**Kick-off: driverless outdoor street sweeper**

A rental firm wants a driverless sweeper for pavements, drives and yards. Its customers hire by the day, get ten minutes of instruction and hand the machine back scraped and dirty. We plan 200 a year, at a build cost of about 25,000 dollars each.

**Work**
- Sweep a strip at least 1,100 mm wide at 4.5 km/h or more, for 3 hours on a charge.
- Take leaves, grit and litter up to 50 mm high, without raising dust.
- Carry 50 kg of litter and 20 kg of water, with at least 15 litres of the water usable.
- Climb 15 % fully loaded.
- Turn round on a pavement 3 m wide.

**Size and transport**
- At most 1,800 mm long, 1,500 mm wide and 1,500 mm high.
- At most 400 kg empty, because it travels on a 500 kg tail lift with its handler.
- It must be possible to push it with the power off.

**Safety**
- It works among pedestrians. It must detect a person ahead (IEC 61496, PL d) and stop within 2 m from full speed, down a wet 15 % slope.
- Emergency stops to IEC 60947-5-5.

**Hard use**
- It will be driven into posts and walls. The sweeping gear must survive that.
- Customers pull on anything that looks like a handle: allow 500 N.
- One person must get the litter out and away without tools, pushing or pulling no more than 150 N.
- Depot staff change wear parts between hires with hand tools, leaving the main bodywork on.
- It works in rain, from 0 to 40 °C.

**Fixed interfaces**
- The firm's lithium chargers: 48 V class, up to 30 A.

Processes and suppliers are open.

**Design reasoning**

**What the brief asks in numbers**

I size the drive for the heaviest machine allowed: 400 kg plus 70 kg of payload, or 4,610 N. On 15 % the slope pulls back 684 N. The battery must last 3 hours, so its size sets the average power.

**Design decisions**

1. **Sweep mechanically; use air only for dust.** A suction nozzle 600 mm wide that passes 50 mm litter needs about 0.6 m³/s at 20 m/s. At 2 kPa that is 1.2 kW of air power. A 51.2 V, 60 Ah pack gives 3,072 Wh / 3 h = 1,024 W for everything, so suction loses. Two 500 mm side brushes move litter inward. A 260 x 600 mm roller throws it over its top into a rear hopper. A 200 W fan draws the dusty air through a 1.5 m² filter (62 flanks of 96 x 252 mm), and two nozzles wet the front of the side brushes.

2. **Three wheels, the front one steered.** Three wheels stand on uneven ground without suspension. Two steered front wheels would take the side brushes' room. A free castor would leave the rear drive to hold the nose uphill on every cross slope. With 790 mm of wheelbase and 80° of steering, the machine turns about a point 139 mm from the middle of the rear axle. The guard's outer end then runs at √(654² + 1,071²) = 1,255 mm.

3. **No rear axle across the machine.** It would cut through the hopper. Each wheel runs on a C45 stub axle bolted to an 8 mm side plate, with its own gearmotor above the roller tunnel and a chain down. With half the weight on one wheel, doubled for a kerb, the 25 mm root sees 4,610 N x 72 mm / 1,534 mm³ = 216 MPa. C45 yields above 300.

4. **The hopper is its own trolley.** Lifting 50 kg to a bin would need a powered lift. Instead the hopper rolls out on two rails, and ramps set its nose down, so that it stands on four castors. One toggle latch hoists its tail against the roof seal and wedges it forward on to the mouth seal. Released, the tail drops 6.3°, so that neither seal drags.

5. **Let the side brushes give way.** A rigid arm would take every post in bending. Each brush trails on an upright pin, and a knock swings it 32° inward. Its steel ring moves from x = 560 to 493 mm, inside the corner guide rollers at 497. A spring returns it. An actuator lifts the whole head on parallel links, and a relief spring carries two thirds of its weight. Each brush leans 3° forward, so only the inward stroke touches the ground.

6. **One steel weldment carries the loads.** It has a 4 mm deck, 40 x 80 x 3 mm beams and the two side plates. The plates locate rear wheels, roller pivot and hopper rails together. The lidar stands on a mast from this frame. The plastic turret floats round its pedestal with 8 mm of gap, so a warm shell can't tilt the sensor.

7. **Large covers without large tools.** An injection tool for the shell might cost 300,000 dollars, or 300 dollars a machine over five years. I rotomould it in 6 mm HDPE. It slides round its post sleeves by 2.5 mm. Over 30 K the furthest post needs 511 mm x 0.00015 x 30 = 2.3 mm.

8. **Side handles pull on steel.** Each side handle sits on two M12 pins from frame uprights. At 500 N each pin takes 250 N, 62 mm from its nut: 165 MPa at the thread root. A pull at one end of the handle doubles that, so the pins are of quenched and tempered 42CrMo4.

**Needed and available at each axis**

- **Wheels:** slope 684 N, rolling at 3 % 138 N and roller drag 92 N make 914 N. Each motor gives 34 N m, doubled by the chain to about 66 after losses; two wheels of 140 mm radius pull 943 N.
- **Brakes:** 4 N m x 30 / 0.14 m gives 857 N a wheel, enough to hold the slope. In a wet stop, tyre grip is the limit.
- **Steering:** turning on the spot with the whole weight on the front tyre takes 0.8 x 4,610 N x 20 mm = 74 N m. The motor's 28 N m through 20:80 teeth gives about 105. Two 30206 taper bearings carry the stem.
- **Roller:** 3.2 N m through a 4:1 belt gives about 12 N m, or 92 N at the tufts.
- **Side brushes:** an estimated 28 N on the bristles asks about 3.3 N m; the motors give 5.
- **Lifts:** the roller group, under 24 kg, asks 235 N x 204 / 150 = 320 N. The actuators give 1,000 N, and their screws lock themselves.

**Keeping people safe and electronics dry**

A safety radar covers 3,000 mm ahead of the guards. It acts with the stop buttons, bumper edges, hopper switch and brake-release contact on one safety relay. The relay drops two contactors in series and lets the spring brakes close. A keyed release opens the brakes by cable for pushing.

The electronics sit in a closed aluminium case above the battery. A fan feeds it 35 m³/h of filtered air, which 150 W warm by 13 K. Turret cables climb beside the mast, and motor leads pass the deck in grommets. The water hose runs level to the pump in front of the tank.

**How the pieces are made**

- Frame plates, brackets, arms: laser-cut steel, bent where needed. Beams and mast: sawn tube. The frame is welded, then powder coated with bearing seats masked.
- Wheel axles, hubs, stem, housings: turned. Steering gears: hobbed.
- Shell, hopper, filter box, tank: rotomoulded HDPE, with openings routed or drilled afterwards.
- Side panels, doors, apron, nose liner: thermoformed ASA with drafted sides, on one-sided tools.
- Turret, visor, wing, fin, console, flap, lamp lenses: injection moulded. Even at 200 a year I estimate the visor at 33 dollars with its tool, against 70 printed.
- Rear camera guard: printed PA12.
- Handles and grips: milled aluminium.
- Bought: motors, actuators, brushes, wheels, chains, bearings, battery, drivers, sensors, filter and fan.

**Assembly**

1. Weld and coat the frame; add grommets, beam sensors and seals.
2. Fit traction drives, hubs, wheels and chains.
3. Fit the roller, its arms, belt and lift.
4. Fit the fork and steering drive. Set the gear mesh, then ream and dowel the bridge to the deck.
5. Fit corner rollers, apron, guards and side brushes.
6. Fit water system, filter, electronics and fan.
7. Fit lower covers and doors, then lower the finished shell.
8. Add lidar, battery, nose and side panels; roll in the hopper.

**Service:** three bolts free a side brush. The roller comes out behind the right door, once hatch and arm are off. With the hopper out, four thumb screws drop the filter. The battery slides out to the right after that side panel and two bolts.

**Check against the brief**

- **Length, width, height:** met, at about 1,590, 1,300 and 1,350 mm.
- **Mass:** the budget is 320 kg, but my piece-by-piece estimate is 360 kg. Under 400; to be weighed.
- **Swept width:** met on geometry. The bristles reach 1,100 mm when pressed 3 mm and 1,300 when pressed 13.
- **Speed:** met, 100 rpm on 280 mm tyres is 5.3 km/h.
- **3 hours:** to be tested. Of the 1,024 W, the fan takes 200, electronics 150, side brushes about 130 and level driving about 270. That leaves the roller some 270 W, a third of its motor's rating, and drains a new pack flat: reserve and ageing must be added, and may ask for a larger one.
- **Litter height:** to be tested. The tunnel's front edge stands at 66 mm, and 50 mm lie between the tufts and its front wall. With the wall 29 mm further back only 21 mm would, and 50 mm pieces would have to bend the tufts. Above 232 mm the wall slopes back, to clear the roller motor, which swings back as the tufts wear. The lift levers end 15 mm behind the middle of their shaft, 3 mm short of the wall. A whole drink can may still jam there.
- **Dust:** to be tested.
- **Payload:** the frame is designed for 50 kg of litter and 20 kg of water; to be tested. The tank holds about 20.8 litres up to its overflow. With tank and overflow 15 mm lower it would lose 210 x 422 x 15 mm, or 1.3 litres, and just miss at 19.5. Moulded 1 % small, which costs 3 % of its volume, it still holds 20.2. Only about 50 litres of the hopper lie below its mouth, so light leaves fill it long before 50 kg; the firm has to be asked whether that will do.
- **Usable water:** met, 210 x 422 x 210 mm is about 18.6 litres.
- **15 % climb:** to be tested. At the 400 kg limit the rated torque has only 3 % to spare; how long the motors can exceed it must come from their maker.
- **Turning:** met, 2,510 mm.
- **Stopping:** to be tested. With friction 0.6 and an estimated 44 % of the weight on the braked wheels, I expect 1.3 m; at 0.5, nearly 1.9 m. That is too close with people ahead, so downhill the drives hold 4.5 km/h, for at most 1.9 m x 4.5 / 5.3 = 1.6 m at that grip. At 0.4 it would be over 3 m: wet grip must be measured first, and if it is that low the front wheel needs a brake too, which isn't drawn.
- **Person detection, PL d:** the radar is rated for it; the whole circuit is to be assessed. The bumper edges serve only at a crawl. At 420 mm each they would leave a 190 mm gap in the middle, room for a leg; at 506 mm they leave 18 mm. Reverse is held to 0.3 m/s.
- **Emergency stops:** met, two buttons to the standard.
- **Pushing unpowered:** missed. The release frees the wheels, but the steering must be turned against its 200:1 gearing, and lowered brushes drag. On a 15 % slope, 684 N would pull the freed machine from its handler: a lever at the rear grips that brakes when let go must replace the key. Its pull against both brake springs, its mount on the grip and its cables' way through the shell have to be worked out. The steering needs a clutch that opens by hand, and the lifts a hand release; neither is in the model.
- **Knocks:** to be tested. Guard ends (519 mm) and side handles (515) stand outside the corner rollers, so a tall flat wall scrapes them first. A brush knocked fully in can rub the turned front wheel. The corner rollers must reach out past 519 mm, and a switch at each brush's pivot must make the steering turn back from a swung brush; a fixed limit would spoil the turning circle.
- **500 N on handles:** missed for a pull at one end of the hopper's bar, otherwise to be tested. The side handles' pins see 165 MPa with the pull shared, but 330, about the yield of C45, with it at one end. So they are of quenched and tempered 42CrMo4, which yields above 700. The rear grips pull on the shell, whose 6 mm wall at their screws is still to be calculated. The hopper's bar sees 250 N x 424 mm / 357 mm³ = 297 MPa in each leg at its upper bolt holes. S355 yields at 355, so a pull at one end asks for a wider tube with a thicker wall.
- **Emptying:** no tools. Wheeling the hopper asks an estimated 110 N up the ramps, to be tested. Tipping it out about the axles of its front castors, held against a kerb, at an estimated 62 kg full, asks 608 N x 217 / 690 = 191 N for a level push at the bar: missed. Pushed forward and up at the best angle, it still asks 608 N x 217 / 863 = 153 N. The bar needs a loop that folds up 250 mm above it: 608 N x 217 / 940 = 140 N, pushed level, to be tried with a full hopper. The loop's hinge, its stop and a place to fold clear of the latch have to be worked out.
- **Wear parts:** met for brushes, roller and filter; tyres, chains, belt and skirts are to be tried at a depot.
- **Rain, 0 to 40 °C:** to be tested.
- **Chargers:** class and current met, with a 51.2 V pack behind a 30 A socket; the firm must still confirm its chargers' end voltage and plug.
- **Cost:** not costed; a priced parts list must be set against the 25,000 dollars before release. Rotomoulding, thermoforming, laser-cut steel and bought drives serve it.
- **Ten minutes of instruction:** to be tried with hirers.
- **Tipping:** three wheels resist it less than four; a tilt test comes first.

The model that follows doesn't have the brake lever, the steering's clutch, the lifts' hand release, the stronger hopper bar and its folding loop yet. The lever holds up its release, since people could be hurt. The others must be in before the first hire.

design.py (build123d, millimetres) builds the pieces and their assembly, and ends with product, the parts list, where each made piece names the folder of its shop programs. Its other words: bodies: what moves as one, the first standing still; joins: how the copies of a body hold; joints: a tree, each at 0 in the pose drawn; stops: copies that meet at the end of a range; loops: pins that close a linkage; couples: gears, screws, belts and cables; rolls: how it runs on the floor; springs: their two ends; cables: drawn only; order: each copy with the way it comes from, and how far; show: about six seconds of the product at work; along: threaded on before the wire is fixed; carries: the load of its use; yearly: how many are made in a year; spec: the ratings, loads, sizes and flows of such a product; drives: what moves each axis; tolerances: datums, sizes and fits that matter, by piece. Part 1 of 6:

FILE: design.py
"""Autonomous outdoor street sweeper. x to its right, y forward, z up; the origin lies on the ground under the rear axle."""
import math
from collections import defaultdict
from contextlib import contextmanager
from functools import cache

from build123d import *


UP, DOWN, FORE, AFT = (0, 0, 1), (0, 0, -1), (0, 1, 0), (0, -1, 0)
SIDES, HAND = (1, -1), {1: "right", -1: "left"}
PITCH = {3: 0.5, 4: 0.7, 5: 0.8, 6: 1, 8: 1.25, 10: 1.5, 12: 1.75, 18: 1}
CLEAR = {3: 3.4, 4: 4.5, 5: 5.5, 6: 6.6, 8: 9, 10: 11, 12: 13.5}
LOOSE = {4: 5.5, 5: 6.6, 6: 7.5, 8: 11}  # clearance across bends and welds
FINE_PITCH, DRAFT = 1, 1.5
AXLE_THREAD, WHEEL_THREAD, END_THREAD, SPROCKET_THREAD, SMALL_THREAD = (10, 20), (10, 18), (8, 16), (6, 15), (6, 12)  # size, depth
STANDOFF_D, INSERT_D, RIVET_NUT_D = 4.2, 6, 7  # holes for M3 standoffs, M5 inserts and M5 rivet nuts
CLINCH_D = {4: 5.4, 6: 8.7}  # holes for clinch nuts
KEYS = {14: (5, 2.3), 19: (6, 2.8), 20: (6, 2.8), 25: (8, 3.3)}  # DIN 6885, by shaft: width, depth in the hub


def polar(radius, angle, centre=(0, 0)):
    return centre[0] + radius * math.cos(math.radians(angle)), centre[1] + radius * math.sin(math.radians(angle))


def circle_of(count, diameter, start=45, centre=(0, 0)):
    return [polar(diameter / 2, start + 360 * k / count, centre) for k in range(count)]


def rect(u0, u1, v0, v1, radius=0):
    return [(u0, v0, radius), (u1, v0, radius), (u1, v1, radius), (u0, v1, radius)]


def both(half):
    """The points of the right half, then their mirror images."""
    return [*half, *((-p[0], *p[1:]) for p in half[::-1])]


def shifted(points, u=0, v=0):
    return [(p[0] + u, p[1] + v, *p[2:]) for p in points]


# Frame
DECK_Z, DECK_T, DECK_X, DECK_REAR, DECK_FRONT = 420, 4, 458, -420, 964
DECK_TOP = DECK_Z + DECK_T
BEAM_W, BEAM_H, BEAM_WALL = 40, 80, 3
BEAM_Z = DECK_Z - BEAM_H
BODY_X, BODY_FRONT, END_X, BEAM_REAR, BEAM_FRONT = 467, 975, 380, -383, 890
REAR_BEAM_H, CROSS_Y = 30, 610
PLATE_X, PLATE_T, PLATE_Z = 340, 8, 66
PLATE_OUT = PLATE_X + PLATE_T
THICK, SHEET, THIN = 6, 3, 2
BULKHEAD_Y, HOOD_FRONT, HOOD_TOP = 160, 512, 333
RAIL_T, RAIL_W, RAIL_REAR, RAIL_PLAY = 12, 16, -255, (7, 1)  # play: ahead of the roller, for a hopper 1 % long, and above it
RAIL_RAMP, RAIL_FLARE = (270, 62), (90, 24)  # run and fall of the lower leg, which sets the hopper down on its front castors; run and rise of the upper
COVER_X = 462
REAR_GUSSET, FRONT_GUSSET = (-215, 245, 95), (174, 226, 114)  # web y, middle z, half height
ARCH_SCREWS, QUARTER_SCREWS = [(-155, 315), (153, 315), (153, 256)], [(-182, 175), (-182, 315)]
SHELL_POSTS, SHELL_POST_D = both([(324, -150), (324, 78), (324, 640)]), 30
STRIP_TOP, STRIP_POST_D, POST_SPIGOT = 460, 16, (10, 3.5)
SIDE_STRIP_SCREWS, FRONT_STRIP_SCREWS = [(446, -25), (446, 262), (446, 549)], both([(250, 951)])
STRIP_POSTS = both(SIDE_STRIP_SCREWS) + FRONT_STRIP_SCREWS
MAST_Y, MAST_W, MAST_TOP, MAST_PLATE_T, MAST_VENT = 670, 40, 1229, 6, [(0, 12)]
HOPPER_SWITCH_AT, HOPPER_SWITCH_D, MAST_DUCT_D = (-292, -220), 18, 18
REAR_DUCT, FRONT_DUCT, DUCT_D = (218, 500), (315, 730), 50
SONAR_Y, SONAR_Z, SONAR_D, SONAR_DUCT_X, SONAR_DUCT_D = (406, 851), 380, 18, 398, 16
NUMBER_PLATE, NUMBER_T, NUMBER_SCREWS = rect(-180, 180, 349, 417, 4), 1, both([(108, 383)])

# Traction
WHEEL_R, WHEEL_W, WHEEL_X, RIM_R = 140, 80, 434, 80
DRIVE_AT, CHAIN_X, CHAIN_PITCH, CHAIN_TEETH, SPROCKET_HUB = (242, 376), 362, 12.7, (15, 30), 23  # ISO 606 08B
CHAIN_TAKE_UP, BELT_TAKE_UP = 8, 3  # how far the motors shift on their screws
SLIDE_T, SLIDE_HALF, SLIDE_BOLT, SPROCKET_WINDOW = 15, 60, 50, 68  # the plate on which a traction motor hangs under the deck
SLIDE_X = PLATE_X - SLIDE_T / 2
SLIDE_BOLTS, JACK_SCREWS = both([(SLIDE_X, DRIVE_AT[0] + end * SLIDE_BOLT) for end in SIDES]), both([(SLIDE_X, DRIVE_AT[1])])
CHAIN_GUARD_R, CHAIN_GUARD_W, CHAIN_GUARD_SLOPE = 74, 37, 48.5
AXLE_SCREWS, SPROCKET_SCREWS, WHEEL_BOLTS = circle_of(4, 60), circle_of(4, 82, 0), circle_of(4, 100)
# Turned pieces are lists of (diameter, length) along their axis.
STUB_AXLE = [(30, 7), (84, 11), (33, 3), (25, 77.5), (18.4, 2), (20, 10)]  # ends in M20 x 1
WHEEL_HUB, WHEEL_HUB_BORE = [(63.9, 7), (100, 31), (122, 20), (63.9, 20)], [(51.97, 15), (45, 48), (51.97, 15)]  # two 6205 seats, P7, as the outer rings turn
HUB_SPACER, HUB_SPACER_BORE = [(32, 48)], 26
# Drive flanges: pilot, screw circle, screw, shaft, shoulder height, shaft length
TRACTION_FLANGE, STEERING_FLANGE = (50, 88, 8, 19, 21, 43), (40, 54, 5, 14, 16, 55)
ROLLER_FLANGE, BRUSH_FLANGE = (50, 70, 6, 14, 28, 47), (36, 62, 5, 14, 9, 34)

# Steering
STEER_Y, FRONT_R, STEER_RANGE = 790, 125, 80
FORK_X, FORK_Z, CROWN_T, STEER_PLATE_T = 50, 274, 12, 6
RIB_X, RIB_H = 55, 50
HEAD_Z, HEAD_TUBE, HEAD_BORE = 292, [(86, 42), (78, 104)], [(61.96, 25.25), (55, 95.5), (61.96, 25.25)]  # two seats, each for a 30206 and its seal
HEAD_SEAL = (42, 62, 7)  # DIN 3760: shaft, bore, width
STEM = [(29.8, 12), (42, 14), (30, 129), (25, 32), (18.4, 2), (20, 14)]  # ends in M20 x 1
STEM_KEY, STEM_MAGNET = (171, 25), (6.1, 3)  # middle and length; pocket
MAGNET_HOLDER, ENCODER_WINDOW, ENCODER_H = [(6, 2.8), (12, 17.5)], 24, 11  # the magnet stands clear of steel, 1.5 under the encoder
FRONT_AXLE, FRONT_SEAT_D = [(20, 18.5), (26, 62), (20, 18.5)], 46.97  # two 6204 seats, P7 in the wheel
MODULE, GEAR_TEETH, PINION_TEETH, BACKLASH = 2, 80, 20, 0.2
PINION_X = MODULE * (GEAR_TEETH + PINION_TEETH) / 2
GEAR_Z, GEAR, PINION = 430, [(42, 12), (MODULE * (GEAR_TEETH + 2), 20)], [(MODULE * (PINION_TEETH + 2), 24), (28, 16)]
STOP_PIN_R, STOP_PIN_D, STOP_PIN = 60, 18, [(22, 3), (18.04, 20), (16, 22)]
BRIDGE_TOP, BRIDGE_SCREWS, ENCODER_SCREWS = 496, [(x, y) for x in (-126, 176) for y in (-30, 0, 30)], both([(22, 0)])
BRIDGE_DOWELS, BRIDGE_DOWEL_D = [(BRIDGE_SCREWS[0][0], 15), (BRIDGE_SCREWS[-1][0], -15)], 5  # reamed through bridge and deck once the mesh is set

# Main roller
ROLLER_AT, ROLLER_R, ROLLER_HALF = (330, 130), 130, 300
PIVOT_AT, PIVOT_D, PIVOT_FLAT, ROLLER_MOTOR_AT = (530, 170), 25, 8.5, (550, 290)
ARM_X, ARM_T, PULLEY_TEETH, BELT_PITCH, PULLEY_X, PULLEY_W = 362, 8, (18, 72), 5, 390, 20  # HTD 5M
BELT_CASE, BELT_CASE_H, BELT_CASE_DRAFT = [(*ROLLER_MOTOR_AT, 49), (*ROLLER_AT, 69)], 54, 5
BELT_CASE_SCREWS = [(411, 189), (492, 248)]  # inside the belt's loop
PIVOT_HALF = ARM_X + ARM_T - 0.5
PIVOT_BUSH, PIVOT_BUSH_BORE, BUSH_SCREWS = [(34, 8), (64, 6), (34, 7)], [(25.2, 21)], circle_of(3, 50, 60)
DRIVE_HUB, IDLER_HUB = ([(49.9, 71), (90, 5), (25, 64), (20, end)] for end in (39.5, 13.5))
HUB_KEY, HUB_PIN = (167, 18), (55, 8)  # middle and length; height and diameter
HOUSING, HOUSING_BORE, HOUSING_SCREWS = [(80, 18)], [(46.99, 14), (40, 4)], circle_of(4, 64)  # 6204 seat
HATCH_SCREWS = [(187, 125), (222, 238), (330, 304), (440, 255), (482, 115)]
NOTCH_Y, NOTCH_HALF, NOTCH_Z = 337, 27, (64, 204)  # the way of the roller's hubs through hatch and skirt, from worn to lifted
SKIRT_SCREW_Z, CROSS_SKIRT, SHORT_STRIP, SHORT_STRIP_AT = 86, (334, (-300, -100, 100, 300)), (52, (-33, 33)), (-83, 83)  # half length, screws
SIDE_SKIRT = (150, [middle + u for middle in SHORT_STRIP_AT for u in SHORT_STRIP[1]])
ROLLER_LIFT_X, ROLLER_LIFT_Z, ROLLER_STROKE = 165, (197, 450), [-33, 41]  # under 0 the bristles are pressed on, or worn

# Side brushes and guards
BRUSH_X, BRUSH_Y, BRUSH_R, BRUSH_TOP, BRUSH_DISC_R, BRUSH_DISC_T = 400, 835, 250, 140, 128, 18
BRUSH_TILT, BRUSH_TIP = 3, 13  # each leans forward, so that only its inward stroke touches the ground
RING_R, RING_D, RING_START, RING_ARC, SPOKES, CARRIER_Z = 150, 20, -75, 170, (-65, 0, 75), 169
CARRIER_TOP = CARRIER_Z + THICK
# Each brush trails on an upright pin, and swings in behind the guide rollers when it strikes. Places are from the right brush's axis
SWING_AT, SWING, TAIL_R, ANCHOR_AT = (-110, 95), 32, 70, (-200, -75)
TAIL_AT = polar(TAIL_R, 180, SWING_AT)
FOOT = [(-212, -96, 10), (-120, -30, 10), (-120, 40, 20), (-84, 76, 20), (-84, 118, 20), (-168, 154, 16), (-196, 132, 16), (-196, 0, 30), (-212, -55, 30)]
SWING_PIN, SWING_BOSS, SWING_BUSH = [(19.96, 27.3), (15.8, 5)], [(34, 18), (29.8, 6)], (20, 23, 11.5, 30, 1.5)  # bush: bore, outside, length, flange, its thickness
FOOT_TOP = CARRIER_Z - SWING_BUSH[4]
SPRING_POST = [(10, 14), (14, 10), (8, 4), (12, 2.5)]
SPRING_WIRE, SPRING_D, SPRING_COILS, SPRING_FREE = 2.8, 20, 42, 150
BRUSH_HUB, BRUSH_BOLTS, BRUSH_MOTOR_D = [(90, 10), (32, 16)], circle_of(3, 66, 60), 62
LINK_X, LINK_Y, LINK_Z, LINK_L, LINK_DROOP = 250, 680, (230, 300), 160, -12
LINK_W, LINK_H, LINK_END, LINK_BORE = 40, 20, 14, 14
LINK_REACH, LINK_DROP = polar(LINK_L, LINK_DROOP)
POST_Y = LINK_Y + LINK_REACH
CLEVIS_GAP, CLEVIS_BACK, PIN_D, FLOAT = 41, 30, 12, 30
LINK_SHEET, LINK_BEND = 5, 9.5  # the links' clevises bear the twist of a brush that is caught in reverse
PIVOT_PIN, LINK_PIN = ([(18, 3), (11.95, CLEVIS_GAP + 2 * wall + 1), (9, 1.2), (11.95, 3)] for wall in (SHEET, LINK_SHEET))  # groove for DIN 6799 9
# A spring across the links' parallelogram bears two thirds of the head's weight at every working height
RELIEF_WIRE, RELIEF_D, RELIEF_COILS, RELIEF_FREE, RELIEF_RISE = 2.8, 20, 39, 141, 35  # rise: of its posts above the links' pins
SIDE_LIFT_Z, SIDE_STROKE = (325, 596), [-35, 60]
GUARD_X, GUARD_Y, GUARD_Z, GUARD_L, GUARD_W, EDGE_DEPTH, NOZZLE_X = 262, 1040, 185, 506, 30, 16, 305
STRUT_X, STRUT_SPAN, STRUT_TOP_Y, STRUT_W, STRUT_H = 272, 170, 912, 25, 20
GUARD_PLATE_T, GUARD_BOLTS, HOSE_HOLE, HOSE_HOLE_D = 8, both([(40, 897)]), (0, 897), 19

# Hopper, filter and water
HOPPER_X, HOPPER_REAR, HOPPER_FRONT, HOPPER_Z, HOPPER_TOP, HOPPER_CORNER, VESSEL_WALL = 320, -435, 144, 70, 412, 45, 5
HOPPER_NOSE = [(126, HOPPER_Z, 20), (HOPPER_FRONT, 210, 100), (HOPPER_FRONT, 396, 20), (45, HOPPER_TOP, 100)]  # cut back above and below, so that it can tilt
HOPPER = [(-250, HOPPER_Z, 40), *HOPPER_NOSE, (HOPPER_REAR, HOPPER_TOP, HOPPER_CORNER), (HOPPER_REAR, 215, 30)]
HOPPER_MOUTH, HOPPER_WINDOW = rect(-284, 284, 242, 328, 20), rect(-250, 250, -340, 10, 30)
# Unlatched, the hopper's tail sinks about its axle on to the rear castors, clear of both seals, and it rolls out and down on to all four
HOPPER_AXLE_AT, HOPPER_AXLE_D, HOPPER_TILT, HOPPER_TRAVEL = (117, 215), 16, 6.3, 650
HOPPER_PLAY, AXLE_COLLAR, COLLAR_PLAY = 5, (34, 13), 1.5  # a side: 1 % of scatter and 30 K take 4.5; collars inside the walls centre the hopper
HOPPER_ROLLER, HOPPER_ROLLER_BORE, HOPPER_ROLLER_X = [(36, 13)], [(16.1, 6), (CLEAR[6], 7)], HOPPER_X + HOPPER_PLAY
HOPPER_AXLE_HALF = HOPPER_ROLLER_X + HOPPER_ROLLER_BORE[0][1]
HORN_SLOPE, HORN_H = 35, 9
BAR_X, BAR_D, BAR_WALL, BAR_BEND = 302, 22, 2, 44
BAR_PATH, BAR_BOLTS = both([(BAR_X, 225), (BAR_X, 395), (236, 463), (236, 777)]), both([(BAR_X, 243), (BAR_X, 353)])
CASTOR_X, CASTOR_ALONG, CASTOR_H, CASTOR_R, CASTOR_BOLTS = 292, 88, 48, 36, [(0, -42), (0, 42)]
FRONT_CASTOR_Y, CASTOR_POCKET, POCKET_R = 72, (262, 8, 134.5), 8  # the pocket's inner, rear and upper face
LATCH_AT, TRUNNION_AT, HOOK_AT = (-464, 372), (-473, 322), (-445, 428)  # the U-bolt's line lies 4 past the lever's pivot
LATCH_OPEN, LOOP_OPEN, LATCH_LEGS, LATCH_BOLTS = 155, 180, both([(23, 0)]), both([(14.5, 309), (14.5, 354)])
SPINE_T, SPINE_HALF, SPINE_FRONT, SPINE_FOOT, SPINE_KNEE = 4, 80, -345, 70, 30  # the latch's backing: its end under the roof, its run down the slope
SPINE_TOP_BOLTS, SPINE_FOOT_BOLTS = both([(25, -378), (62, -378)]), both([(50, 52)])
SEAL_T, MOUTH_SEAL_T, BOX_GASKET_T, LID_GASKET_T, LID_GAP, LID_T, EAR_T = 12, 25, 4, 3, 2, 5, 3
BOX_X, BOX_Z, BOX_TOP = 210, 427, 718
FILTER_BOX = [(-315, BOX_Z, 60), (95, BOX_Z, 24), (95, BOX_TOP, 24), (-445, BOX_TOP, 40), (-484, 615, 150), (-484, 510, 30)]
BOX_WINDOW, LID = rect(-175, 175, -300, 40, 15), rect(-190, 190, -335, 70, 10)
FILTER_Y, FILTER_HALF, FILTER_H, FILTER_RIM, FILTER_EARS = -145, 138, 110, 12, both([(160, -75), (160, 75)])
PLEATS, PLEAT_PITCH, PLEAT_TOP, PLEAT_DEPTH, PLEAT_TIP = 31, 8, 106, 96, 2  # 62 flanks of 96 x 252 are 1.5 m2
COMB_X, COMB_NOTCH = 60, [(3, -6), (PLEAT_TIP / 2 + 0.1, -2), (PLEAT_TIP / 2 + 0.1, 0)]  # half a notch, from a pleat's tip
SHAKER_MOUNTS, SHAKER_POST_H, MOUNT_D, MOUNT_H = both([(160, -135), (160, 135)]), 70, 20, 30
BOX_SCREWS, FILTER_SCREWS = shifted(SHAKER_MOUNTS, v=FILTER_Y), shifted(FILTER_EARS, v=FILTER_Y)
AIR_WINDOW, BOX_FLOOR_WINDOW = (rect(-half, half, FILTER_Y - half, FILTER_Y + half, 8) for half in (FILTER_HALF + 2, FILTER_HALF + 4))
SHAKER_Z = BOX_Z + VESSEL_WALL + 1.5 + SHAKER_POST_H + MOUNT_H  # the posts stand on washers
LID_SCREWS, LID_DUCT, LID_DUCT_D = [(x, y) for x in (-160, 0, 160) for y in (-318, 55)], (-145, 15), 11.5
FAN_Y, FAN_SCREWS, EXHAUST, EXHAUST_RIM, EXHAUST_GAP, EXHAUST_SEAL_T = -190, circle_of(4, 296), rect(-104, 104, 9, 83), 9, 4, 6
FAN_Z = BOX_TOP + LID_GAP + LID_T
EXHAUST_SLOTS, EXHAUST_SLOT = [(side * 52, FAN_Z + 16 + 10 * k) for side in SIDES for k in range(7)], (98, 7)
TANK_X, TANK_HALF, TANK_Y, TANK_DEPTH, TANK_H = -36, 216, 505, 220, 287
TANK = rect(-TANK_DEPTH / 2, TANK_DEPTH / 2, 0, TANK_H, 20)
TANK_PORTS, TANK_PORT_D, STRAP_SCREWS = [(-180, 224), (-180, 34)], 16, [(0, -128), (0, 128)]  # fill, outlet
FEED_HOSE, SPRAY_HOSE, OVERFLOW_HOSE = (8, 12), (6, 9), (20, 26)  # bore, which is that of the tail, and outside
OVERFLOW_PORT, OVERFLOW_D = (-140, 249), 26  # seven times the fill's bore in area, so that the mains can't swell the tank
OVERFLOW_DUCT, OVERFLOW_DUCT_D = (TANK_X + OVERFLOW_PORT[0], 725), 34
PAD_T, PAD_GAP, SIDE_PAD_T, TANK_PLAY = 10, 7, 6, 4  # foam pads, free and squeezed, which leave a moulding room to shrink and swell
STRAP_HALF, STRAP_END, STRAP_W = TANK_DEPTH / 2 + TANK_PLAY, 139, 60

# Electrics
# The battery slides out to the right, once that side panel is off: its far foot lies under two washers, its near foot is bolted
BATTERY, BATTERY_Y, BATTERY_Z, BATTERY_FOOT_T, BATTERY_BOLTS = (480, 230, 230), 262, 466, 4, [(254, -50), (254, 50)]
BATTERY_DOOR = tuple(BATTERY_Y + end * (BATTERY[1] / 2 + 6) for end in (-1, 1))
BATTERY_WAY = rect(270, 520, BATTERY_DOOR[0] - 6, BATTERY_DOOR[1] + 6, 12)  # through the shell's sill
TRAY_X, TRAY_HALF, TRAY_BOLTS = (-272, 308), 75, both([(180, -91), (180, 91)])
BATTERY_PLUG = (BATTERY[0] / 2 + 12, BATTERY_Y, 660)  # faces the right side panel
SHELF_X, SHELF_TOP, SHELF_Y, SHELF_SCREWS = 265, 742, (85, 642), both([(286, 113), (286, 403), (286, 590)])
# A case closes the shelf in. A fan feeds it with filtered air from the nose, and keeps it over the pressure round it
CASE_Y, CASE_TOP, CASE_LIP = (105, 622), 892, 26
CASE_SCREWS, STAY_SCREWS, STAY_BOLTS = both([(28, 94), (250, 94), (250, 633)]), both([(28, 633)]), [(0, 766), (0, 794)]
CASE_LID, CASE_LID_GAP, CASE_LID_SCREWS = rect(CASE_Y[0] - 6, CASE_Y[1] + 6, 708, CASE_TOP + 4, 6), 4, [(y, z) for y in (190, 480) for z in (722, 877)]
ENTRY, ENTRY_X, ENTRY_Z, ENTRY_SCREWS = (200, 54, 12), 141, 850, both([(94, 0)])
ENTRIES, ENTRY_WAYS = [(1, 1), (-1, 1), (-1, -1)], [(17 * (k - 4.5), v) for k in range(10) for v in (10, -10)]  # side and end of each cable entry
SHELF_WAYS = dict(zip(("plus", "roller", "minus", "left", "data", "right"), circle_of(6, 26, 30)))
AIR_INLET_AT, AIR_OUTLET_AT, AIR_OUTLET_W, AIR_HOSE, ANTENNA_AT = (222, 780), (ENTRY_X, 822), 92, (40, 44), (-175, 470)
NOSE_RAIL, NOSE_RAIL_Z = (518, 30, 20), 627  # behind the nose posts
NOSE_UNITS = {"Safety radar": ((100, 30, 90), -21), "Horn": ((70, 30, 90), -180)}  # behind the nose panel and a grille
CASE_FAN, CASE_FAN_DEPTH, CASE_FAN_OUTLET, CASE_FAN_SCREWS = rect(232, 348, 661, 733, 4), 48, (256, 709), [(182, NOSE_RAIL_Z), (214, NOSE_RAIL_Z)]
BOARD, BOARD_AT, BOARD_T, BOARD_HOLES = (140, 90), (-150, 335), 1.6, [(x, y) for x in (-65, 0, 65) for y in (-40, 40)]
BOARD_PLUGS = {"supply": (-48, -39), "stop": (-22, -39), "bus": (20, -39), "sensors": (44, -39), "pump": (-50, 39), "shaker": (-32, 39), "horn": (-14, 39), "light bar": (12, 39), "left lamps": (30, 39), "right lamps": (48, 39)}
LAMP_BOARD = (116, 16)
UNITS = {  # length, width, height, and where each stands on the shelf
    "Computer": ((190, 130, 60), [(-145, 185)]),
    "Converter": ((140, 70, 40), [(-145, 425)]),
    "Safety relay": ((140, 50, 60), [(-145, 495)]),
    "Router": ((120, 50, 28), [(-175, 553)]),
    "Lamp junction": ((50, 40, 28), [(-58, 553)]),
    "Motor driver": ((120, 66, 40), [(58, 150 + 80 * k) for k in range(6)]),
    "Contactor": ((80, 50, 60), [(198, 140), (198, 200)]),
    "Main fuse": ((80, 34, 35), [(198, 252)]),
    "Lift converter": ((80, 56, 35), [(198, 306)]),
    "Distribution block": ((80, 70, 40), [(198, 378)]),
    "Branch fuses": ((80, 34, 35), [(198, 443)]),
    "Lift driver": ((80, 60, 35), [(198, 580)]),
}
PUMP, PUMP_AT, SHAKER = (80, 56, 56), (-105, 700), (90, 56, 56)
SENSOR_HUB, FRONT_HUB_AT, REAR_HUB_Z = (264, 30, 28), (0, 900), 833
SERVICE_X, SERVICE_PORT_D, SERVICE_SCREWS = -286, 30, [(-308, 790), (-308, 870)]
SERVICE_PORTS = {"Fill coupling": (785, 648), "Charging socket": (835, 648), "Key switch": (885, 648), "Isolator switch": (795, 700), "Brake release": (860, 700)}

# Lower covers
POD_X, POD_FROM_BEAM, POD_R, POD_Z, POD_TOP = 446, 67, 49, 342, 474
GUIDE_Z, GUIDE_GAP, GUIDE_ROLLER, GUIDE_BORE, GUIDE_EDGE = 369, 30, [(102, 28)], [(12.2, 28)], 4
GUIDE_SLEEVE, GUIDE_SLEEVE_BORE, GUIDE_HOLE, WELD_PLAY = [(12, 55)], 7, 12.5, 1  # it passes through the roller's plates, and is screwed to the sensor's alone
SENSOR_Z, SENSOR_R, SENSOR_H = 422, 46, 36
APRON_Z, APRON_TOP, APRON_REAR, APRON_DRAFT = 265, 339, 800, 10
APRON_WINDOW = rect(-438, 438, 700, 880, 10)
HEADLAMP_X, HEADLAMP_Z, HEADLAMP_SCREW, APRON_SONAR_Z = 262, 305, 64, 315
DOOR_X, HINGE_AT, HINGE_Z, LOCK_AT, LOCK_D, LOCK_HOLE = 461, (466, 180), (152, 300), (676, 303), 19, 19.2
DOOR = [(186, 66, 6), (500, 66, 12), (768, 337, 6), (186, 337, 6)]
DOOR_DENT, DOOR_DENT_FLOOR, DENT_DEPTH = [(222, 92, 25), (392, 92, 25), (612, 316, 16), (222, 316, 25)], [(285, 128, 12), (375, 128, 12), (526, 282, 8), (285, 282, 12)], 14
HINGE_FIXED_SCREWS, HINGE_DOOR_SCREWS = [(-23, -15), (-23, 15)], [(22, -15), (22, 15)]
ARCH_R, ARCH_SEAM, QUARTER_TOP_Y, QUARTER_FOOT_Y, QUARTER_R = 150, -165, -368, -230, 30

# Shell
SHELL_Z, SHELL_WALL, PANEL_T = 500, 6, 3
ROOF_APEX, ROOF_ARCS = (-10, 1071), ([(1500, 14.5), (3300, 31)], [(1500, -11), (162, -75), (1650, -95)])  # radius, and slope at its end; forward, then aft
RIDGE_APEX, RIDGE_ARCS, RIDGE_X = (80, 1085), ([(2000, 32)], [(900, -15)]), 177
ROOF_X, SHOULDER_ANGLE, SHOULDER_R = 350, 41, 400
ROOF_DENTS, ROOF_DENT, ROOF_DENT_DEPTH, ROOF_DENT_SLOPE = [(x, -20) for x in (-120, 0, 120)], rect(-26, 26, -26, 26, 12), 3, 15  # the floor of each
SIDE_X, SIDE_Y, SIDE_Z, SIDE_PLAN_R, SIDE_CROWN_R = 488, 180, 760, 5700, (1500, 1450)
FLOOR_X, TUCK_ANGLE, NOSE_Y, NOSE_R, NOSE_LEAN = 358, 35, 1000, 2200, 0.06
FLOOR_WINDOW, ROOF_WINDOW = rect(-300, 300, -436, 945, 20), rect(-48, 48, 636, 764, 12)
SIDE_WINDOW = [(-30, 605, 25), (595, 605, 25), (575, 855, 25), (235, 970, 200), (-30, 985, 25)]
SHELL_LANDS = rect(-482, 482, -600, 1020)  # under the side panels and on the brow
RECESS_X, RECESS_TOP, RECESS_R, RECESS_Y = 256, 877, 45, -380
RECESS_TAB_SCREWS = both([(170, -356)])
ROOF_CUT_Z, REAR_CUT_Y, NOSE_CUT_Y = 900, -420, 945  # how far the windows are cut in
REAR_WINDOW = rect(-RECESS_X, RECESS_X, 440, RECESS_TOP, RECESS_R)
NOSE_WINDOW, LINER_Y, LINER_RIM = both([(352, 531, 16), (398, 568, 16), (398, 706, 16), (351, 752, 16), (235, 762, 16), (178, 803, 16)]), 932, 982
LINER_SCREWS, LIGHT_BAR_Z, LIGHT_BAR_HALF, RADAR_AT = both([(250, 575), (250, 645)]), 611, 335, (145, 685)
GRILLE_X, GRILLE_Z, GRILLE_SLOT, NOSE_PANEL = (-298, -180, 290), (672, 696, 720), (104, 8), rect(-117, 75, 637, 735, 5)
GRILLE, GRILLE_MAT, MAT_T = [(x, z) for x in GRILLE_X for z in GRILLE_Z], rect(-58, 58, -35, 35), 6
VENTS, VENT_SLOT = [(-308 + 36 * k, 561) for k in range(4)], (44, 14, 55)  # length, width, slant
FLAP, FLAP_BORDER, FLAP_MAGNETS = [(748, 603, 28), (919, 603, 28), (936, 725, 28), (742, 757, 28), (724, 675, 40)], 20, [(736, 680), (918, 668)]
PANEL = [(-132, 464, 6), (644, 464, 6), (636, 563, 100), (642, 700, 800), (636, 838, 100), (618, 903, 8), (450, 968, 900), (265, 1019, 900), (100, 1040, 900), (-112, 1037, 10), (-112, 744, 1500)]
PANEL_SCREWS, PANEL_FOOT_X = [(-94, 1016), (250, 1000), (598, 888), (622, 701), (-95, 744)], 435
PANEL_RELIEF = [(60, 610), (115, 478), (252, 478), (280, 502), (468, 502), (560, 610)]
HANDLE_AT, HANDLE_SLANT, HANDLE, HANDLE_R, HANDLE_CORNER, HANDLE_SCREW = (298, 729), -4.4, (548, 42, 24), 12, 16, 254
# Each handle sits on two pins, which stand on uprights of the frame, and is locked on them by set screws from below
HANDLE_PIN_X, HANDLE_PIN, HANDLE_BORE, HANDLE_LOCK_Z = 225, [(12, 5), (8, 6), (12, 29), (9.4, 3), (12, 86)], (13, 16), 6  # the pin ends in M12
HANDLE_PINS = [polar(HANDLE_PIN_X, HANDLE_SLANT + turn, HANDLE_AT) for turn in (180, 0)]
UPRIGHT_X, UPRIGHT_SPAN, UPRIGHT_HOLE, UPRIGHT_PLAY = BODY_X - BEAM_W - GUARD_W / 2, (-366, 24), 15, 6  # span: from the pin; play: in shell and strip
SCOOP, SCOOP_FLOOR = (384, 172), 454
CONSOLE_X, CONSOLE_Z, CONSOLE, GRIP_SPAN, GRIP_W = 158, 997, (212, 112, 10), 330, 30
GRIP_PATH, GRIP_T, GRIP_FEET = [(-405, 879), (-512, 915), (-432, 1052), (-335, 1000)], 24, (888, 1016)
CONSOLE_SCREWS, GRIP_EDGE, LAMP_PILOT, MAGNET_T = both([(85, 0)]), 4, 2.3, 2
STOP_BUTTON_AT, REAR_SONAR_AT, RECESS_SONAR_AT = (332, -258), (310, 564), (62, 858)
REAR_LAMP_AT, REAR_LAMP, REAR_LAMP_SCREW = (412, 758), (190, 30), 76

# Turret: rows of z, half width, rear y, front y, corner
NECK = [(900, 94, 510, 830, 24), (1134, 72, 545, 782, 22), (1215, 71, 546, 781, 22), (1250, 64, 580, 778, 24)]
SHOULDERS = [(930, 144, 492, 796, 24), (1030, 142, 505, 760, 24), (1084, 140, 545, 740, 22), (1125, 94, 548, 714, 12)]
WING = [(1158, 89, 267, 594, 6), (1170, 88, 268, 593, 6), (1195, 87, 292, 592, 6), (1204, 80, 304, 591, 6)]
LEG, WEB = [(1020, 68, 185, 323, 10), (1201, 53, 365, 435, 10)], [(1020, 30, 280, 496, 4), (1072, 29, 320, 533, 4), (1201, 27, 400, 544, 4)]
FIN_FOOT, FIN_LEAN, FIN_SCREWS = [(1020, 88, 165, 330, 10), (1110, 86, 241, 400, 10)], 39, both([(76, 290)])
CAMERA_GUARD = [(1206, 40, 518, 628, 4), (1256, 33, 530, 626, 4), (1263, 28, 536, 620, 4)]
VISOR, VISOR_Y, EYE_X, EYE_Z = both([(76, 1152), (92, 1168), (92, 1212), (76, 1228)]), (722, 795), 36, 1190
TURRET_WALL, TURRET_FOOT = 3, both([(162, 550, 10), (162, 790, 20), (90, 842, 30)])
TURRET_SCREWS, PANE_Y = [*both([(153, 575), (153, 750)]), (0, 833)], 785
SIDE_CAMERA_Y, REAR_CAMERA_AT = 752, (545, 1234)
TRIM, TRIM_SCREW_Z, WING_SCREW, LIGHT_SENSOR_AT = rect(-14, 138, -11, 11, 4), 983, (576, 1180), (0, 1213)
LIDAR_Y, LIDAR_D, LIDAR_H, CAP_D = 721, 103, 75, 136
PEDESTAL, PEDESTAL_BORE, PEDESTAL_SCREWS, CAP_SCREWS = [(76, 22), (126, 14)], [(20, 30.2), (103.4, 5.8)], circle_of(4, 56), circle_of(3, 114, 30)
PEDESTAL_Z, TURRET_OPENING, COLLAR_D = MAST_TOP + MAST_PLATE_T, 92, 112  # the pedestal stands on the mast, and the turret floats round its neck
CAP_POST, LIDAR_PINS = (7, 72), both([(44.5, 0)])

S235, S355, C45, ALU, ALU_SHEET = "mild steel S235", "structural steel S355", "steel C45", "aluminium 6061-T6", "aluminium 5052-H32"
GREY, MID_GREY, DARK, BLACK, YELLOW = "#85868c plastic", "#6c6d72 plastic", "#6c6d72 paint", "#18181a paint", "#f0d21e paint"
BLACK_PLASTIC, WHITE, ZINC, RUBBER = "#18181a plastic", "#f4f6f8 plastic", "zinc steel", "black rubber"


# Modelling helpers. Those that cut or add work on the part that is being built.

def outline(points):
    """A face through corners (u, v) or (u, v, radius)."""
    corners = []
    for before, corner, after in zip([points[-1], *points], points, [*points[1:], points[0]]):
        radius = corner[2] if len(corner) > 2 else 0
        a, p, b = (Vector(*q[:2]) for q in (before, corner, after))
        u, v = (a - p).normalized(), (b - p).normalized()
        half = math.radians(u.get_angle(v)) / 2
        corners.append([p + u * radius / math.tan(half), p + (u + v).normalized() * (radius / math.sin(half) - radius), p + v * radius / math.tan(half)] if radius else [p])
    edges = []
    for here, there in zip(corners, [*corners[1:], corners[0]]):
        edges += [Edge.make_three_point_arc(*here)] if len(here) > 1 else []
        edges += [Edge.make_line(here[-1], there[0])] if (here[-1] - there[0]).length > 1e-6 else []
    return Face(Wire(edges))


def inset(points, by, closed=True):
    """The corners moved to the left of their run (inward, if it is anticlockwise), with concentric radii."""
    out, count = [], len(points)
    for k, corner in enumerate(points):
        a, p, b = (Vector(*points[i % count][:2]) for i in (k - 1, k, k + 1))
        u, v = (p - a).normalized(), (b - p).normalized()
        if not closed and k in (0, count - 1):
            u = v = u if k else v
        moved = p + Vector(-u.Y - v.Y, u.X + v.X) * by / (1 + u.dot(v))
        radius = corner[2] if len(corner) > 2 else 0
        out.append((moved.X, moved.Y, max(radius - by * math.copysign(1, u.cross(v).Z), 0) if radius else 0))
    return out


def folded(line, thickness, radius=None):
    """The section of a bent sheet that lies to the left of a line; radius is inside the bends."""
    radius, corners = radius or thickness, [line[0]]
    for a, p, b in zip(line, line[1:], line[2:]):
        turns_left = (Vector(p) - Vector(a)).cross(Vector(b) - Vector(p)).Z > 0
        corners.append((*p, radius + thickness * turns_left))
    corners.append(line[-1])
    return corners + inset(corners, thickness, closed=False)[::-1]


def hull(*circles):
    """A face round circles (u, v, radius), given anticlockwise."""
    runs = []
    for a, b in zip(circles, [*circles[1:], circles[0]]):
        angle = math.degrees(math.atan2(b[1] - a[1], b[0] - a[0]) - math.acos((a[2] - b[2]) / math.dist(a[:2], b[:2])))
        runs.append((a, b, angle))
    edges = []
    for (a, b, angle), (_, _, after) in zip(runs, [*runs[1:], runs[0]]):
        edges.append(Edge.make_line(polar(a[2], angle, a), polar(b[2], angle, b)))
        edges.append(Edge.make_three_point_arc(*(polar(b[2], angle + (after - angle) % 360 * f, b) for f in (0, 0.5, 1))))
    return Face(Wire(edges))


def disc(diameter, centre=(0, 0)):
    return Pos(*centre) * Face(Wire.make_circle(diameter / 2))


def slot(centre, length, width, angle=0):
    return hull(*((*polar((length - width) / 2, angle + turn, centre), width / 2) for turn in (0, 180)))


def arc_slot(centre, radius, start, end, width):
    """A face of that width along an arc between two angles, with round ends."""
    inner, outer = ([polar(radius + sign * width / 2, angle, centre) for angle in (start, (start + end) / 2, end)] for sign in (-1, 1))
    first, last = (polar(width / 2, angle + turn, polar(radius, angle, centre)) for angle, turn in ((start, -90), (end, 90)))
    return Face(Wire([Edge.make_three_point_arc(*points) for points in (outer, (outer[2], last, inner[2]), inner[::-1], (inner[0], first, outer[0]))]))


def station(axis, at):
    """The sketch plane across an axis: (y, z) across x, (x, z) across y, (x, y) across z."""
    return {"x": Plane.YZ.offset(at), "y": Plane.XZ.offset(-at), "z": Plane.XY.offset(at)}[axis]


def prism(shape, axis, start, end, mode=Mode.ADD):
    face = outline(shape) if isinstance(shape, (list, tuple)) else shape
    extrude(station(axis, min(start, end)) * face, abs(end - start), dir=tuple(int(axis == a) for a in "xyz"), mode=mode)


def cut(shape, axis, start, end):
    prism(shape, axis, start, end, Mode.SUBTRACT)


def holes(centres, diameter, axis, start, end):
    cut(Sketch([disc(diameter, centre) for centre in centres]), axis, start, end)


def tapered(axis, *sections, mode=Mode.ADD):
    loft([station(axis, at) * outline(points) for at, points in sections], ruled=True, mode=mode)


def drafted(shape, start, end, mode=Mode.ADD):
    """A prism along z that narrows upward, for a mould."""
    extrude(station("z", start) * shape, end - start, taper=DRAFT, mode=mode)


def revolved(points, mode=Mode.ADD):
    revolve(Plane.XZ * outline(points), Axis.Z, mode=mode)


def seat(point, way=UP, along=None):
    """A place whose z points that way."""
    way = Vector(way).normalized()
    along = Vector(along or (FORE if abs(way.X) > 0.9 else (1, 0, 0)))
    return Location(Plane(Vector(point), along - way * along.dot(way), way))


def seats(centres, axis, at, sign=1):
    return [seat(station(axis, at).from_local_coords(tuple(centre[:2])), tuple(sign * (axis == a) for a in "xyz")) for centre in centres]


def outward(side, x, centre):
    return seat((side * x, *centre), (side, 0, 0))


def around(place, centres, z=0, flip=False):
    return [place * Pos(*centre, z) * Rot(180 * flip, 0, 0) for centre in centres]


def spun_away(places, points):
    tool = Solid.revolve(Plane.XZ * outline(points), 360, Axis.Z)
    add([place * tool for place in places], mode=Mode.SUBTRACT)


def drilled(places, diameter, depth, point=True):
    """Holes down from each place, with the point of a 118 degree drill or a flat floor."""
    spun_away(places, [(0, 1), (diameter / 2, 1), (diameter / 2, -depth), (0, -depth - 0.3 * diameter * point)])


def tapped(places, size, depth):
    """Blind threads, drilled three pitches deeper."""
    core, floor = (size - PITCH[size]) / 2, depth + 3 * PITCH[size]
    spun_away(places, [(0, 1), (size / 2, 1), (size / 2, -depth), (core, -depth), (core, -floor), (0, -floor - 0.6 * core)])


def countersunk(places, size, depth, deeper=0):
    head, shank = 1.12 * size + deeper, CLEAR[size] / 2  # ISO 10642
    spun_away(places, [(0, 1), (head + 1, 1), (shank, shank - head), (shank, -depth), (0, -depth)])


def length_of(steps):
    return sum(length for _, length in steps)


def contour(steps, inside=False, edge=0.5):
    """(r, z) along turned steps, with each outside corner chamfered; a clip's groove stays sharp."""
    points, z, sign = [], 0, -1 if inside else 1
    for k, (diameter, length) in enumerate(steps):
        ends = [not 0 <= i < len(steps) or (sign * (diameter - steps[i][0]) > 0 and steps[i][1] > 2) for i in (k - 1, k + 1)]
        r = diameter / 2
        points += [(r - sign * edge, z), (r, z + edge)] if ends[0] else [(r, z)]
        z += length
        points += [(r, z - edge), (r - sign * edge, z)] if ends[1] else [(r, z)]
    return points


def turned(steps, bore=None, edge=0.5):
    revolved(contour(steps, edge=edge) + (contour(bore, True)[::-1] if bore else [(0, length_of(steps)), (0, 0)]))


def keyway(shaft, start, end):
    width, depth = KEYS[shaft]
    cut(rect(0, shaft / 2 + depth, -width / 2, width / 2), "z", start, end)


def key_floor(shaft):
    return shaft / 2 - {20: 3.5, 25: 4}[shaft]


def key_seat(shaft, middle, length):
    cut(slot((0, middle), length, KEYS[shaft][0], 90), "x", key_floor(shaft), shaft)


def box_tube(width, height, wall, axis, start, end):
    section = rect(-width / 2, width / 2, -height / 2, height / 2, 2 * wall)
    prism(section, axis, start, end)
    cut(inset(section, wall), axis, start, end)


def creases(part):
    """The edges at which two faces meet at an angle."""
    faces = defaultdict(list)
    for face in part.faces():
        for edge in face.edges():
            faces[edge].append(face)
    return [e for e, f in faces.items() if len(f) == 2 and f[0].normal_at(e @ 0.5).get_angle(f[1].normal_at(e @ 0.5)) > 3]


def pierced(blank, holes_by_size, wall):
    """A moulding with the holes that are drilled through its wall."""
    with BuildPart() as finished:
        add(blank)
        for diameter, places in holes_by_size.items():
            drilled(places, diameter, wall + 2)
    return finished.part


def mirrored(part):
    with BuildPart() as twin:
        add(mirror(part, Plane.YZ, mode=Mode.PRIVATE))
    return twin.part


PIECES = {}


def piece(**entry):
    """Lists a make_<piece> function in the product under its name."""
    def listed(function):
        folder = function.__name__.removeprefix("make_")
        PIECES[folder.replace("_", " ").capitalize()] = entry if "bought" in entry else {"folder": folder, **entry}
        return cache(function)
    return listed


def made(material, finish, **more):
    return piece(material=material, finish=finish, **more)


def bought(name, finish, material, grams, **more):
    return piece(bought=name, finish=finish, material=material, grams=grams, **more)


def thread(size, start, end, male=False, pitch=None):
    return {"male": male, "d": size, "pitch": pitch or PITCH[size], "from": list(start), "to": list(end)}


def threads(size, centres, start, end):
    return [thread(size, (*centre, start), (*centre, end)) for centre in centres]


# Frame: one weldment, powder coated

def ears(size, centre=(0, 0)):
    return [(centre[0] + side * (size[0] / 2 + 7), centre[1]) for side in SIDES]


def take_up(centre, width, angle=0):
    """A slot in which a part of the traction drive moves forward as the chain wears."""
    return slot(polar(CHAIN_TAKE_UP / 2 - 1, angle, centre), width + CHAIN_TAKE_UP, width, angle)


def upright_holes(play):
    half = GUARD_W / 2 + play
    return [shifted(rect(-half, half, -half, half, 2 * THIN + play), side * UPRIGHT_X, y) for side in SIDES for y, _ in HANDLE_PINS]


DECK_NUTS = BOX_SCREWS + SHELF_SCREWS + SERVICE_SCREWS + shifted(STRAP_SCREWS, TANK_X, TANK_Y) + shifted(TRAY_BOLTS, v=BATTERY_Y) + shifted(BRIDGE_SCREWS, v=STEER_Y)
CROSS_SKIRT_NUTS = [(x, SKIRT_SCREW_Z) for x in CROSS_SKIRT[1]]
SIDE_SKIRT_NUTS = [(NOTCH_Y + y, SKIRT_SCREW_Z) for y in SIDE_SKIRT[1]]


@made(S235, BLACK)
def make_deck():
    with BuildPart() as deck:
        prism(both([(END_X, DECK_REAR), (END_X, BEAM_REAR), (DECK_X, BEAM_REAR), (DECK_X, BEAM_FRONT), (END_X, BEAM_FRONT), (END_X, DECK_FRONT)]), "z", 0, DECK_T)
        cut(AIR_WINDOW, "z", 0, DECK_T)
        cut(inset(rect(-MAST_W / 2, MAST_W / 2, MAST_Y - MAST_W / 2, MAST_Y + MAST_W / 2, 2 * BEAM_WALL), -0.3), "z", 0, DECK_T)
        for side in SIDES:
            cut(rect(side * LINK_X - CLEVIS_GAP / 2, side * LINK_X + CLEVIS_GAP / 2, POST_Y - 64, POST_Y + 22, 8), "z", 0, DECK_T)
        cut(rect(ROLLER_LIFT_X - CLEVIS_GAP / 2, ROLLER_LIFT_X + CLEVIS_GAP / 2, LINK_Y - 20, LINK_Y + 62, 8), "z", 0, DECK_T)
        cut(Sketch([outline(hole) for hole in upright_holes(0.2)]), "z", 0, DECK_T)
        cut(Sketch([take_up(bolt, CLEAR[8], 90) for bolt in SLIDE_BOLTS]), "z", 0, DECK_T)
        cut(arc_slot((0, STEER_Y), STOP_PIN_R, 87 - STEER_RANGE, 93 + STEER_RANGE, STOP_PIN_D + 2), "z", 0, DECK_T)
        for centres, diameter in (
            ([(0, STEER_Y)], HEAD_TUBE[1][0] + 0.2),
            ([REAR_DUCT, *both([FRONT_DUCT])], DUCT_D),
            (both([(SONAR_DUCT_X, y) for y in SONAR_Y]), SONAR_DUCT_D),
            ([HOPPER_SWITCH_AT], HOPPER_SWITCH_D),
            ([OVERFLOW_DUCT], OVERFLOW_DUCT_D),
            (shifted(BRIDGE_DOWELS, v=STEER_Y), BRIDGE_DOWEL_D),
            (DECK_NUTS + FILTER_SCREWS, CLINCH_D[6]),
            (ears(PUMP, PUMP_AT) + ears(SENSOR_HUB, FRONT_HUB_AT), 4),
            (SHELL_POSTS + STRIP_POSTS, POST_SPIGOT[0] + 0.2),
        ):
            holes(centres, diameter, "z", 0, DECK_T)
    return deck.part


@made(S235, DARK)
def make_side_beam():
    with BuildPart() as beam:
        box_tube(BEAM_W, BEAM_H, BEAM_WALL, "y", BEAM_REAR, BEAM_FRONT)
        holes([(y, 0) for y in SONAR_Y], SONAR_D, "x", -BEAM_W, BEAM_W)
    return beam.part


@made(S235, DARK)
def make_front_beam():
    with BuildPart() as beam:
        box_tube(BEAM_W, BEAM_H, BEAM_WALL, "x", -END_X, END_X)
        holes(shifted(NUMBER_SCREWS, v=-SONAR_Z), RIVET_NUT_D, "y", 0, BEAM_W)
    return beam.part


CROSS_VENT = shifted(STRAP_SCREWS[1:], TANK_X, TANK_Y - CROSS_Y - BEAM_W / 2)


@made(S235, BLACK)
def make_cross_beam():
    with BuildPart() as beam:
        box_tube(BEAM_W, BEAM_H, BEAM_WALL, "x", BEAM_W - BODY_X, BODY_X - BEAM_W)
        holes(CROSS_VENT, CLEAR[12], "z", 0, BEAM_H)
    return beam.part


REAR_BEAM_Z = DECK_TOP + REAR_BEAM_H / 2
RECESS_SCREWS = both([(RECESS_X - 30, REAR_BEAM_Z)])

@made(S235, BLACK)
def make_rear_beam():
    with BuildPart() as beam:
        box_tube(BEAM_W, REAR_BEAM_H, BEAM_WALL, "x", -END_X, END_X)
        holes(shifted(RECESS_SCREWS, v=-REAR_BEAM_Z), CLEAR[5], "y", -BEAM_W, BEAM_W)
    return beam.part


@made(S235, BLACK)
def make_side_plate():
    arch, front = ROLLER_R + 3, PIVOT_AT[0] + 45
    with BuildPart() as plate:
        prism([(QUARTER_FOOT_Y - 2, PLATE_Z, 10), (front, PLATE_Z, 30), (front, 232, 10), (514, 232, 10), (486, 260), (474, 285, 30), (474, 388, 30), (CROSS_Y, 388), (CROSS_Y, DECK_Z), (QUARTER_TOP_Y - 8, DECK_Z), (QUARTER_TOP_Y - 8, BEAM_Z + 8, 20)], "z", 0, PLATE_T)
        cut(slot((ROLLER_AT[0], 70), 2 * arch + 140, 2 * arch, 90), "z", 0, PLATE_T)
        cut(rect(PIVOT_AT[0], front, PIVOT_AT[1] - 13, PIVOT_AT[1] + 13), "z", 0, PLATE_T)
        cut(take_up(DRIVE_AT, SPROCKET_WINDOW), "z", 0, PLATE_T)
        for centres, diameter in (
            ([PIVOT_AT], PIVOT_BUSH[0][0] + 0.3),
            ([(0, WHEEL_R)], STUB_AXLE[0][0] + 0.3),
            (shifted(AXLE_SCREWS, v=WHEEL_R), 8),
            (HATCH_SCREWS + shifted(BUSH_SCREWS, *PIVOT_AT), 6),
        ):
            holes(centres, diameter, "z", 0, PLATE_T)
    return plate.part


@made(S235, BLACK)
def make_bulkhead():
    with BuildPart() as plate:
        prism(rect(-PLATE_X, PLATE_X, PLATE_Z, DECK_Z), "y", 0, DECK_T)
        cut(HOPPER_MOUTH, "y", 0, DECK_T)
        holes(CROSS_SKIRT_NUTS, CLINCH_D[6], "y", 0, DECK_T)
        holes(JACK_SCREWS, 6, "y", 0, DECK_T)
    return plate.part


@made(S235, BLACK)
def make_tunnel_hood():
    with BuildPart() as hood:
        prism(folded([(0, PLATE_Z), (0, HOOD_TOP - 101), (-101, HOOD_TOP), (BULKHEAD_Y + DECK_T - HOOD_FRONT, HOOD_TOP)], THIN), "x", -PLATE_X, PLATE_X)
        holes(CROSS_SKIRT_NUTS, CLINCH_D[6], "y", -THIN, 0)
    return hood.part


@made(S235, BLACK)
def make_hopper_rail():  # a hairpin, with a ramp that picks the roller up from where it stands on a hopper on the ground
    (y, z), radius, (run, fall), (flare, rise) = HOPPER_AXLE_AT, HOPPER_ROLLER[0][0] / 2, RAIL_RAMP, RAIL_FLARE
    low, high, end, crest, mouth = z - radius, z + radius + RAIL_PLAY[1], y + radius + RAIL_PLAY[0], RAIL_REAR + run, RAIL_REAR + flare
    outside = [(RAIL_REAR, low - fall - RAIL_W, 4), (crest, low - RAIL_W, 40), (BULKHEAD_Y, low - RAIL_W), (BULKHEAD_Y, high + RAIL_W), (mouth, high + RAIL_W, 40), (RAIL_REAR, high + rise + RAIL_W, 4)]
    track = [(RAIL_REAR, high + rise, 4), (mouth, high, 60), (end, high, 12), (end, low, 12), (crest, low, 60), (RAIL_REAR, low - fall, 8)]
    with BuildPart() as rail:
        prism(outside + track, "z", 0, RAIL_T)
    return rail.part


@made(S235, BLACK)
def make_chain_guard():  # closes the chain in from behind, below and in front
    apex = (-CHAIN_GUARD_R, WHEEL_R - CHAIN_GUARD_R * math.tan(math.radians(45 + CHAIN_GUARD_SLOPE / 2)))
    end = polar((DECK_Z - THIN - apex[1]) / math.sin(math.radians(CHAIN_GUARD_SLOPE)), CHAIN_GUARD_SLOPE, apex)
    with BuildPart() as guard:
        prism(folded([(apex[0], DECK_Z - THIN), apex, end], THIN, CHAIN_GUARD_R - THIN), "z", 0, CHAIN_GUARD_W)
    return guard.part


def either_way(screws, gusset):
    """A gusset's screws about its middle, above and below, so that one piece serves both sides."""
    return sorted({(y - gusset[0], sign * abs(z - gusset[1])) for y, z in screws for sign in SIDES})


@made(S235, BLACK)
def make_rear_gusset():
    with BuildPart() as gusset:
        prism(folded([(PLATE_OUT - COVER_X, 0), (0, 0), (0, 69)], DECK_T), "z", -REAR_GUSSET[2], REAR_GUSSET[2])
        holes(either_way(QUARTER_SCREWS + ARCH_SCREWS[:1], REAR_GUSSET), 4, "x", -DECK_T, 0)
    return gusset.part


@made(S235, BLACK)
def make_front_gusset():
    root = PLATE_OUT - COVER_X
    with BuildPart() as gusset:
        prism(folded([(0, -30), (0, 0), (root, 0)], DECK_T), "z", -FRONT_GUSSET[2], FRONT_GUSSET[2])
        cut(rect(root - 20, root + 38, -54, 54, 8), "y", -DECK_T, 0)
        holes(either_way(ARCH_SCREWS[1:], FRONT_GUSSET), 4, "x", -DECK_T, 0)
        holes([(HINGE_AT[0] + x - COVER_X, z + dz - FRONT_GUSSET[1]) for z in HINGE_Z for x, dz in HINGE_FIXED_SCREWS], 4, "y", -DECK_T, 0)
    return gusset.part


@made(S235, BLACK)
def make_stop_tab():
    with BuildPart() as tab:
        prism(rect(-30, 30, -22, 0), "x", -DECK_T / 2, DECK_T / 2)
    return tab.part


@made(S235, BLACK)
def make_steering_plate():
    with BuildPart() as plate:
        prism(rect(-70, 70, CROSS_Y + 8 - STEER_Y, BODY_FRONT - 15 - STEER_Y, 8), "z", 0, STEER_PLATE_T)
        cut(disc(HEAD_TUBE[1][0] + 0.4), "z", 0, STEER_PLATE_T)
    return plate.part


@made(S235, BLACK)
def make_steering_rib():
    with BuildPart() as rib:
        prism(rect(CROSS_Y + BEAM_W, BODY_FRONT - BEAM_W, 0, RIB_H), "x", -DECK_T / 2, DECK_T / 2)
    return rib.part


@made(S355, BLACK)
def make_head_tube():
    with BuildPart() as tube:
        turned(HEAD_TUBE, HEAD_BORE)
    return tube.part


def clevis(low, high, pins, slots=(), posts=(), wall=SHEET, bend=SHEET):
    """A channel that stands along z, with its web toward -y and holes for pins and spring posts on y = 0."""
    half = CLEVIS_GAP / 2 + wall
    with BuildPart() as channel:
        prism(folded([(-half, 16), (-half, -CLEVIS_BACK), (half, -CLEVIS_BACK), (half, 16)], wall, bend), "z", low, high)
        holes([(0, z) for z in pins], PIN_D + 0.2, "x", -half, half)
        for z in posts:
            holes([(0, z)], SPRING_POST[0][0] + 0.2, "x", -half, half)
        for z in slots:
            cut(slot((0, z - FLOAT / 2), PIN_D + 0.2 + FLOAT, PIN_D + 0.2, 90), "x", -half, half)
    return channel.part


@made(S355, BLACK)
def make_link_bracket():
    return clevis(LINK_Z[0] - 20, DECK_Z, LINK_Z, posts=[LINK_Z[1] + RELIEF_RISE], wall=LINK_SHEET, bend=LINK_BEND)


@made(S235, BLACK)
def make_roller_lift_bracket():
    return clevis(DECK_TOP - ROLLER_LIFT_Z[1], 18, [0])


@made(S235, BLACK)
def make_side_lift_bracket():
    return clevis(DECK_TOP - SIDE_LIFT_Z[1], 18, [0])


@made(S235, BLACK)
def make_guard_bracket():
    foot, back = APRON_Z + PANEL_T, BODY_FRONT - BEAM_W
    with BuildPart() as bracket:
        prism(folded([(back - 55, foot), (back, foot), (back, BEAM_Z + 45)], GUARD_PLATE_T, 12), "x", -100, 100)
        holes(GUARD_BOLTS, 8, "z", foot, foot + GUARD_PLATE_T)
        holes([HOSE_HOLE], HOSE_HOLE_D, "z", foot, foot + GUARD_PLATE_T)
        cut(slot((0, HEADLAMP_Z + 6), 38, 16), "y", back - GUARD_PLATE_T, back)
    return bracket.part


@made(S235, BLACK)
def make_latch_keeper():
    """The hook for the U-bolt. The latch hoists the hopper to its foot, and its horn wedges the hopper forward on to the mouth seal."""
    y, z = HOOK_AT
    root = HOPPER_REAR + HOPPER_CORNER * (1 - math.tan(math.radians(HORN_SLOPE / 2)))
    tip = (root - HORN_H / math.tan(math.radians(HORN_SLOPE)), HOPPER_TOP - HORN_H)
    hook = [(DECK_REAR - 10, 448, 3), (y + 4, z - 3), (y - 3, z - 3), (y - 3, z + 5, 2), (y - 12, z + 5, 3), (y - 12, HOPPER_TOP, 6)]
    horn = [(tip[0] - 8, tip[1], 6), (*tip, 3), (root, HOPPER_TOP)]
    with BuildPart() as keeper:
        prism([(-372, HOPPER_TOP), (-366, DECK_Z), (DECK_REAR, DECK_Z), (DECK_REAR, 448), *hook, *horn], "x", -PLATE_T / 2, PLATE_T / 2)
    return keeper.part


@made(S235, BLACK)
def make_nose_post():
    with BuildPart() as post:
        prism(both([(25, DECK_TOP), (12, LINER_SCREWS[1][1] + 14, 6)]), "y", -PLATE_T, 0)
        holes([(0, NOSE_RAIL_Z), *((0, z) for _, z in LINER_SCREWS[:2])], 5, "y", -PLATE_T, 0)
    return post.part


SHELL_POST, STRIP_POST = [POST_SPIGOT, (SHELL_POST_D, SHELL_Z - DECK_TOP)], [POST_SPIGOT, (STRIP_POST_D, STRIP_TOP - THIN - DECK_TOP)]


@made(S235, BLACK)
def make_shell_post():
    with BuildPart() as post:
        turned(SHELL_POST)
        tapped([Pos(0, 0, length_of(SHELL_POST))], *END_THREAD)
    return post.part
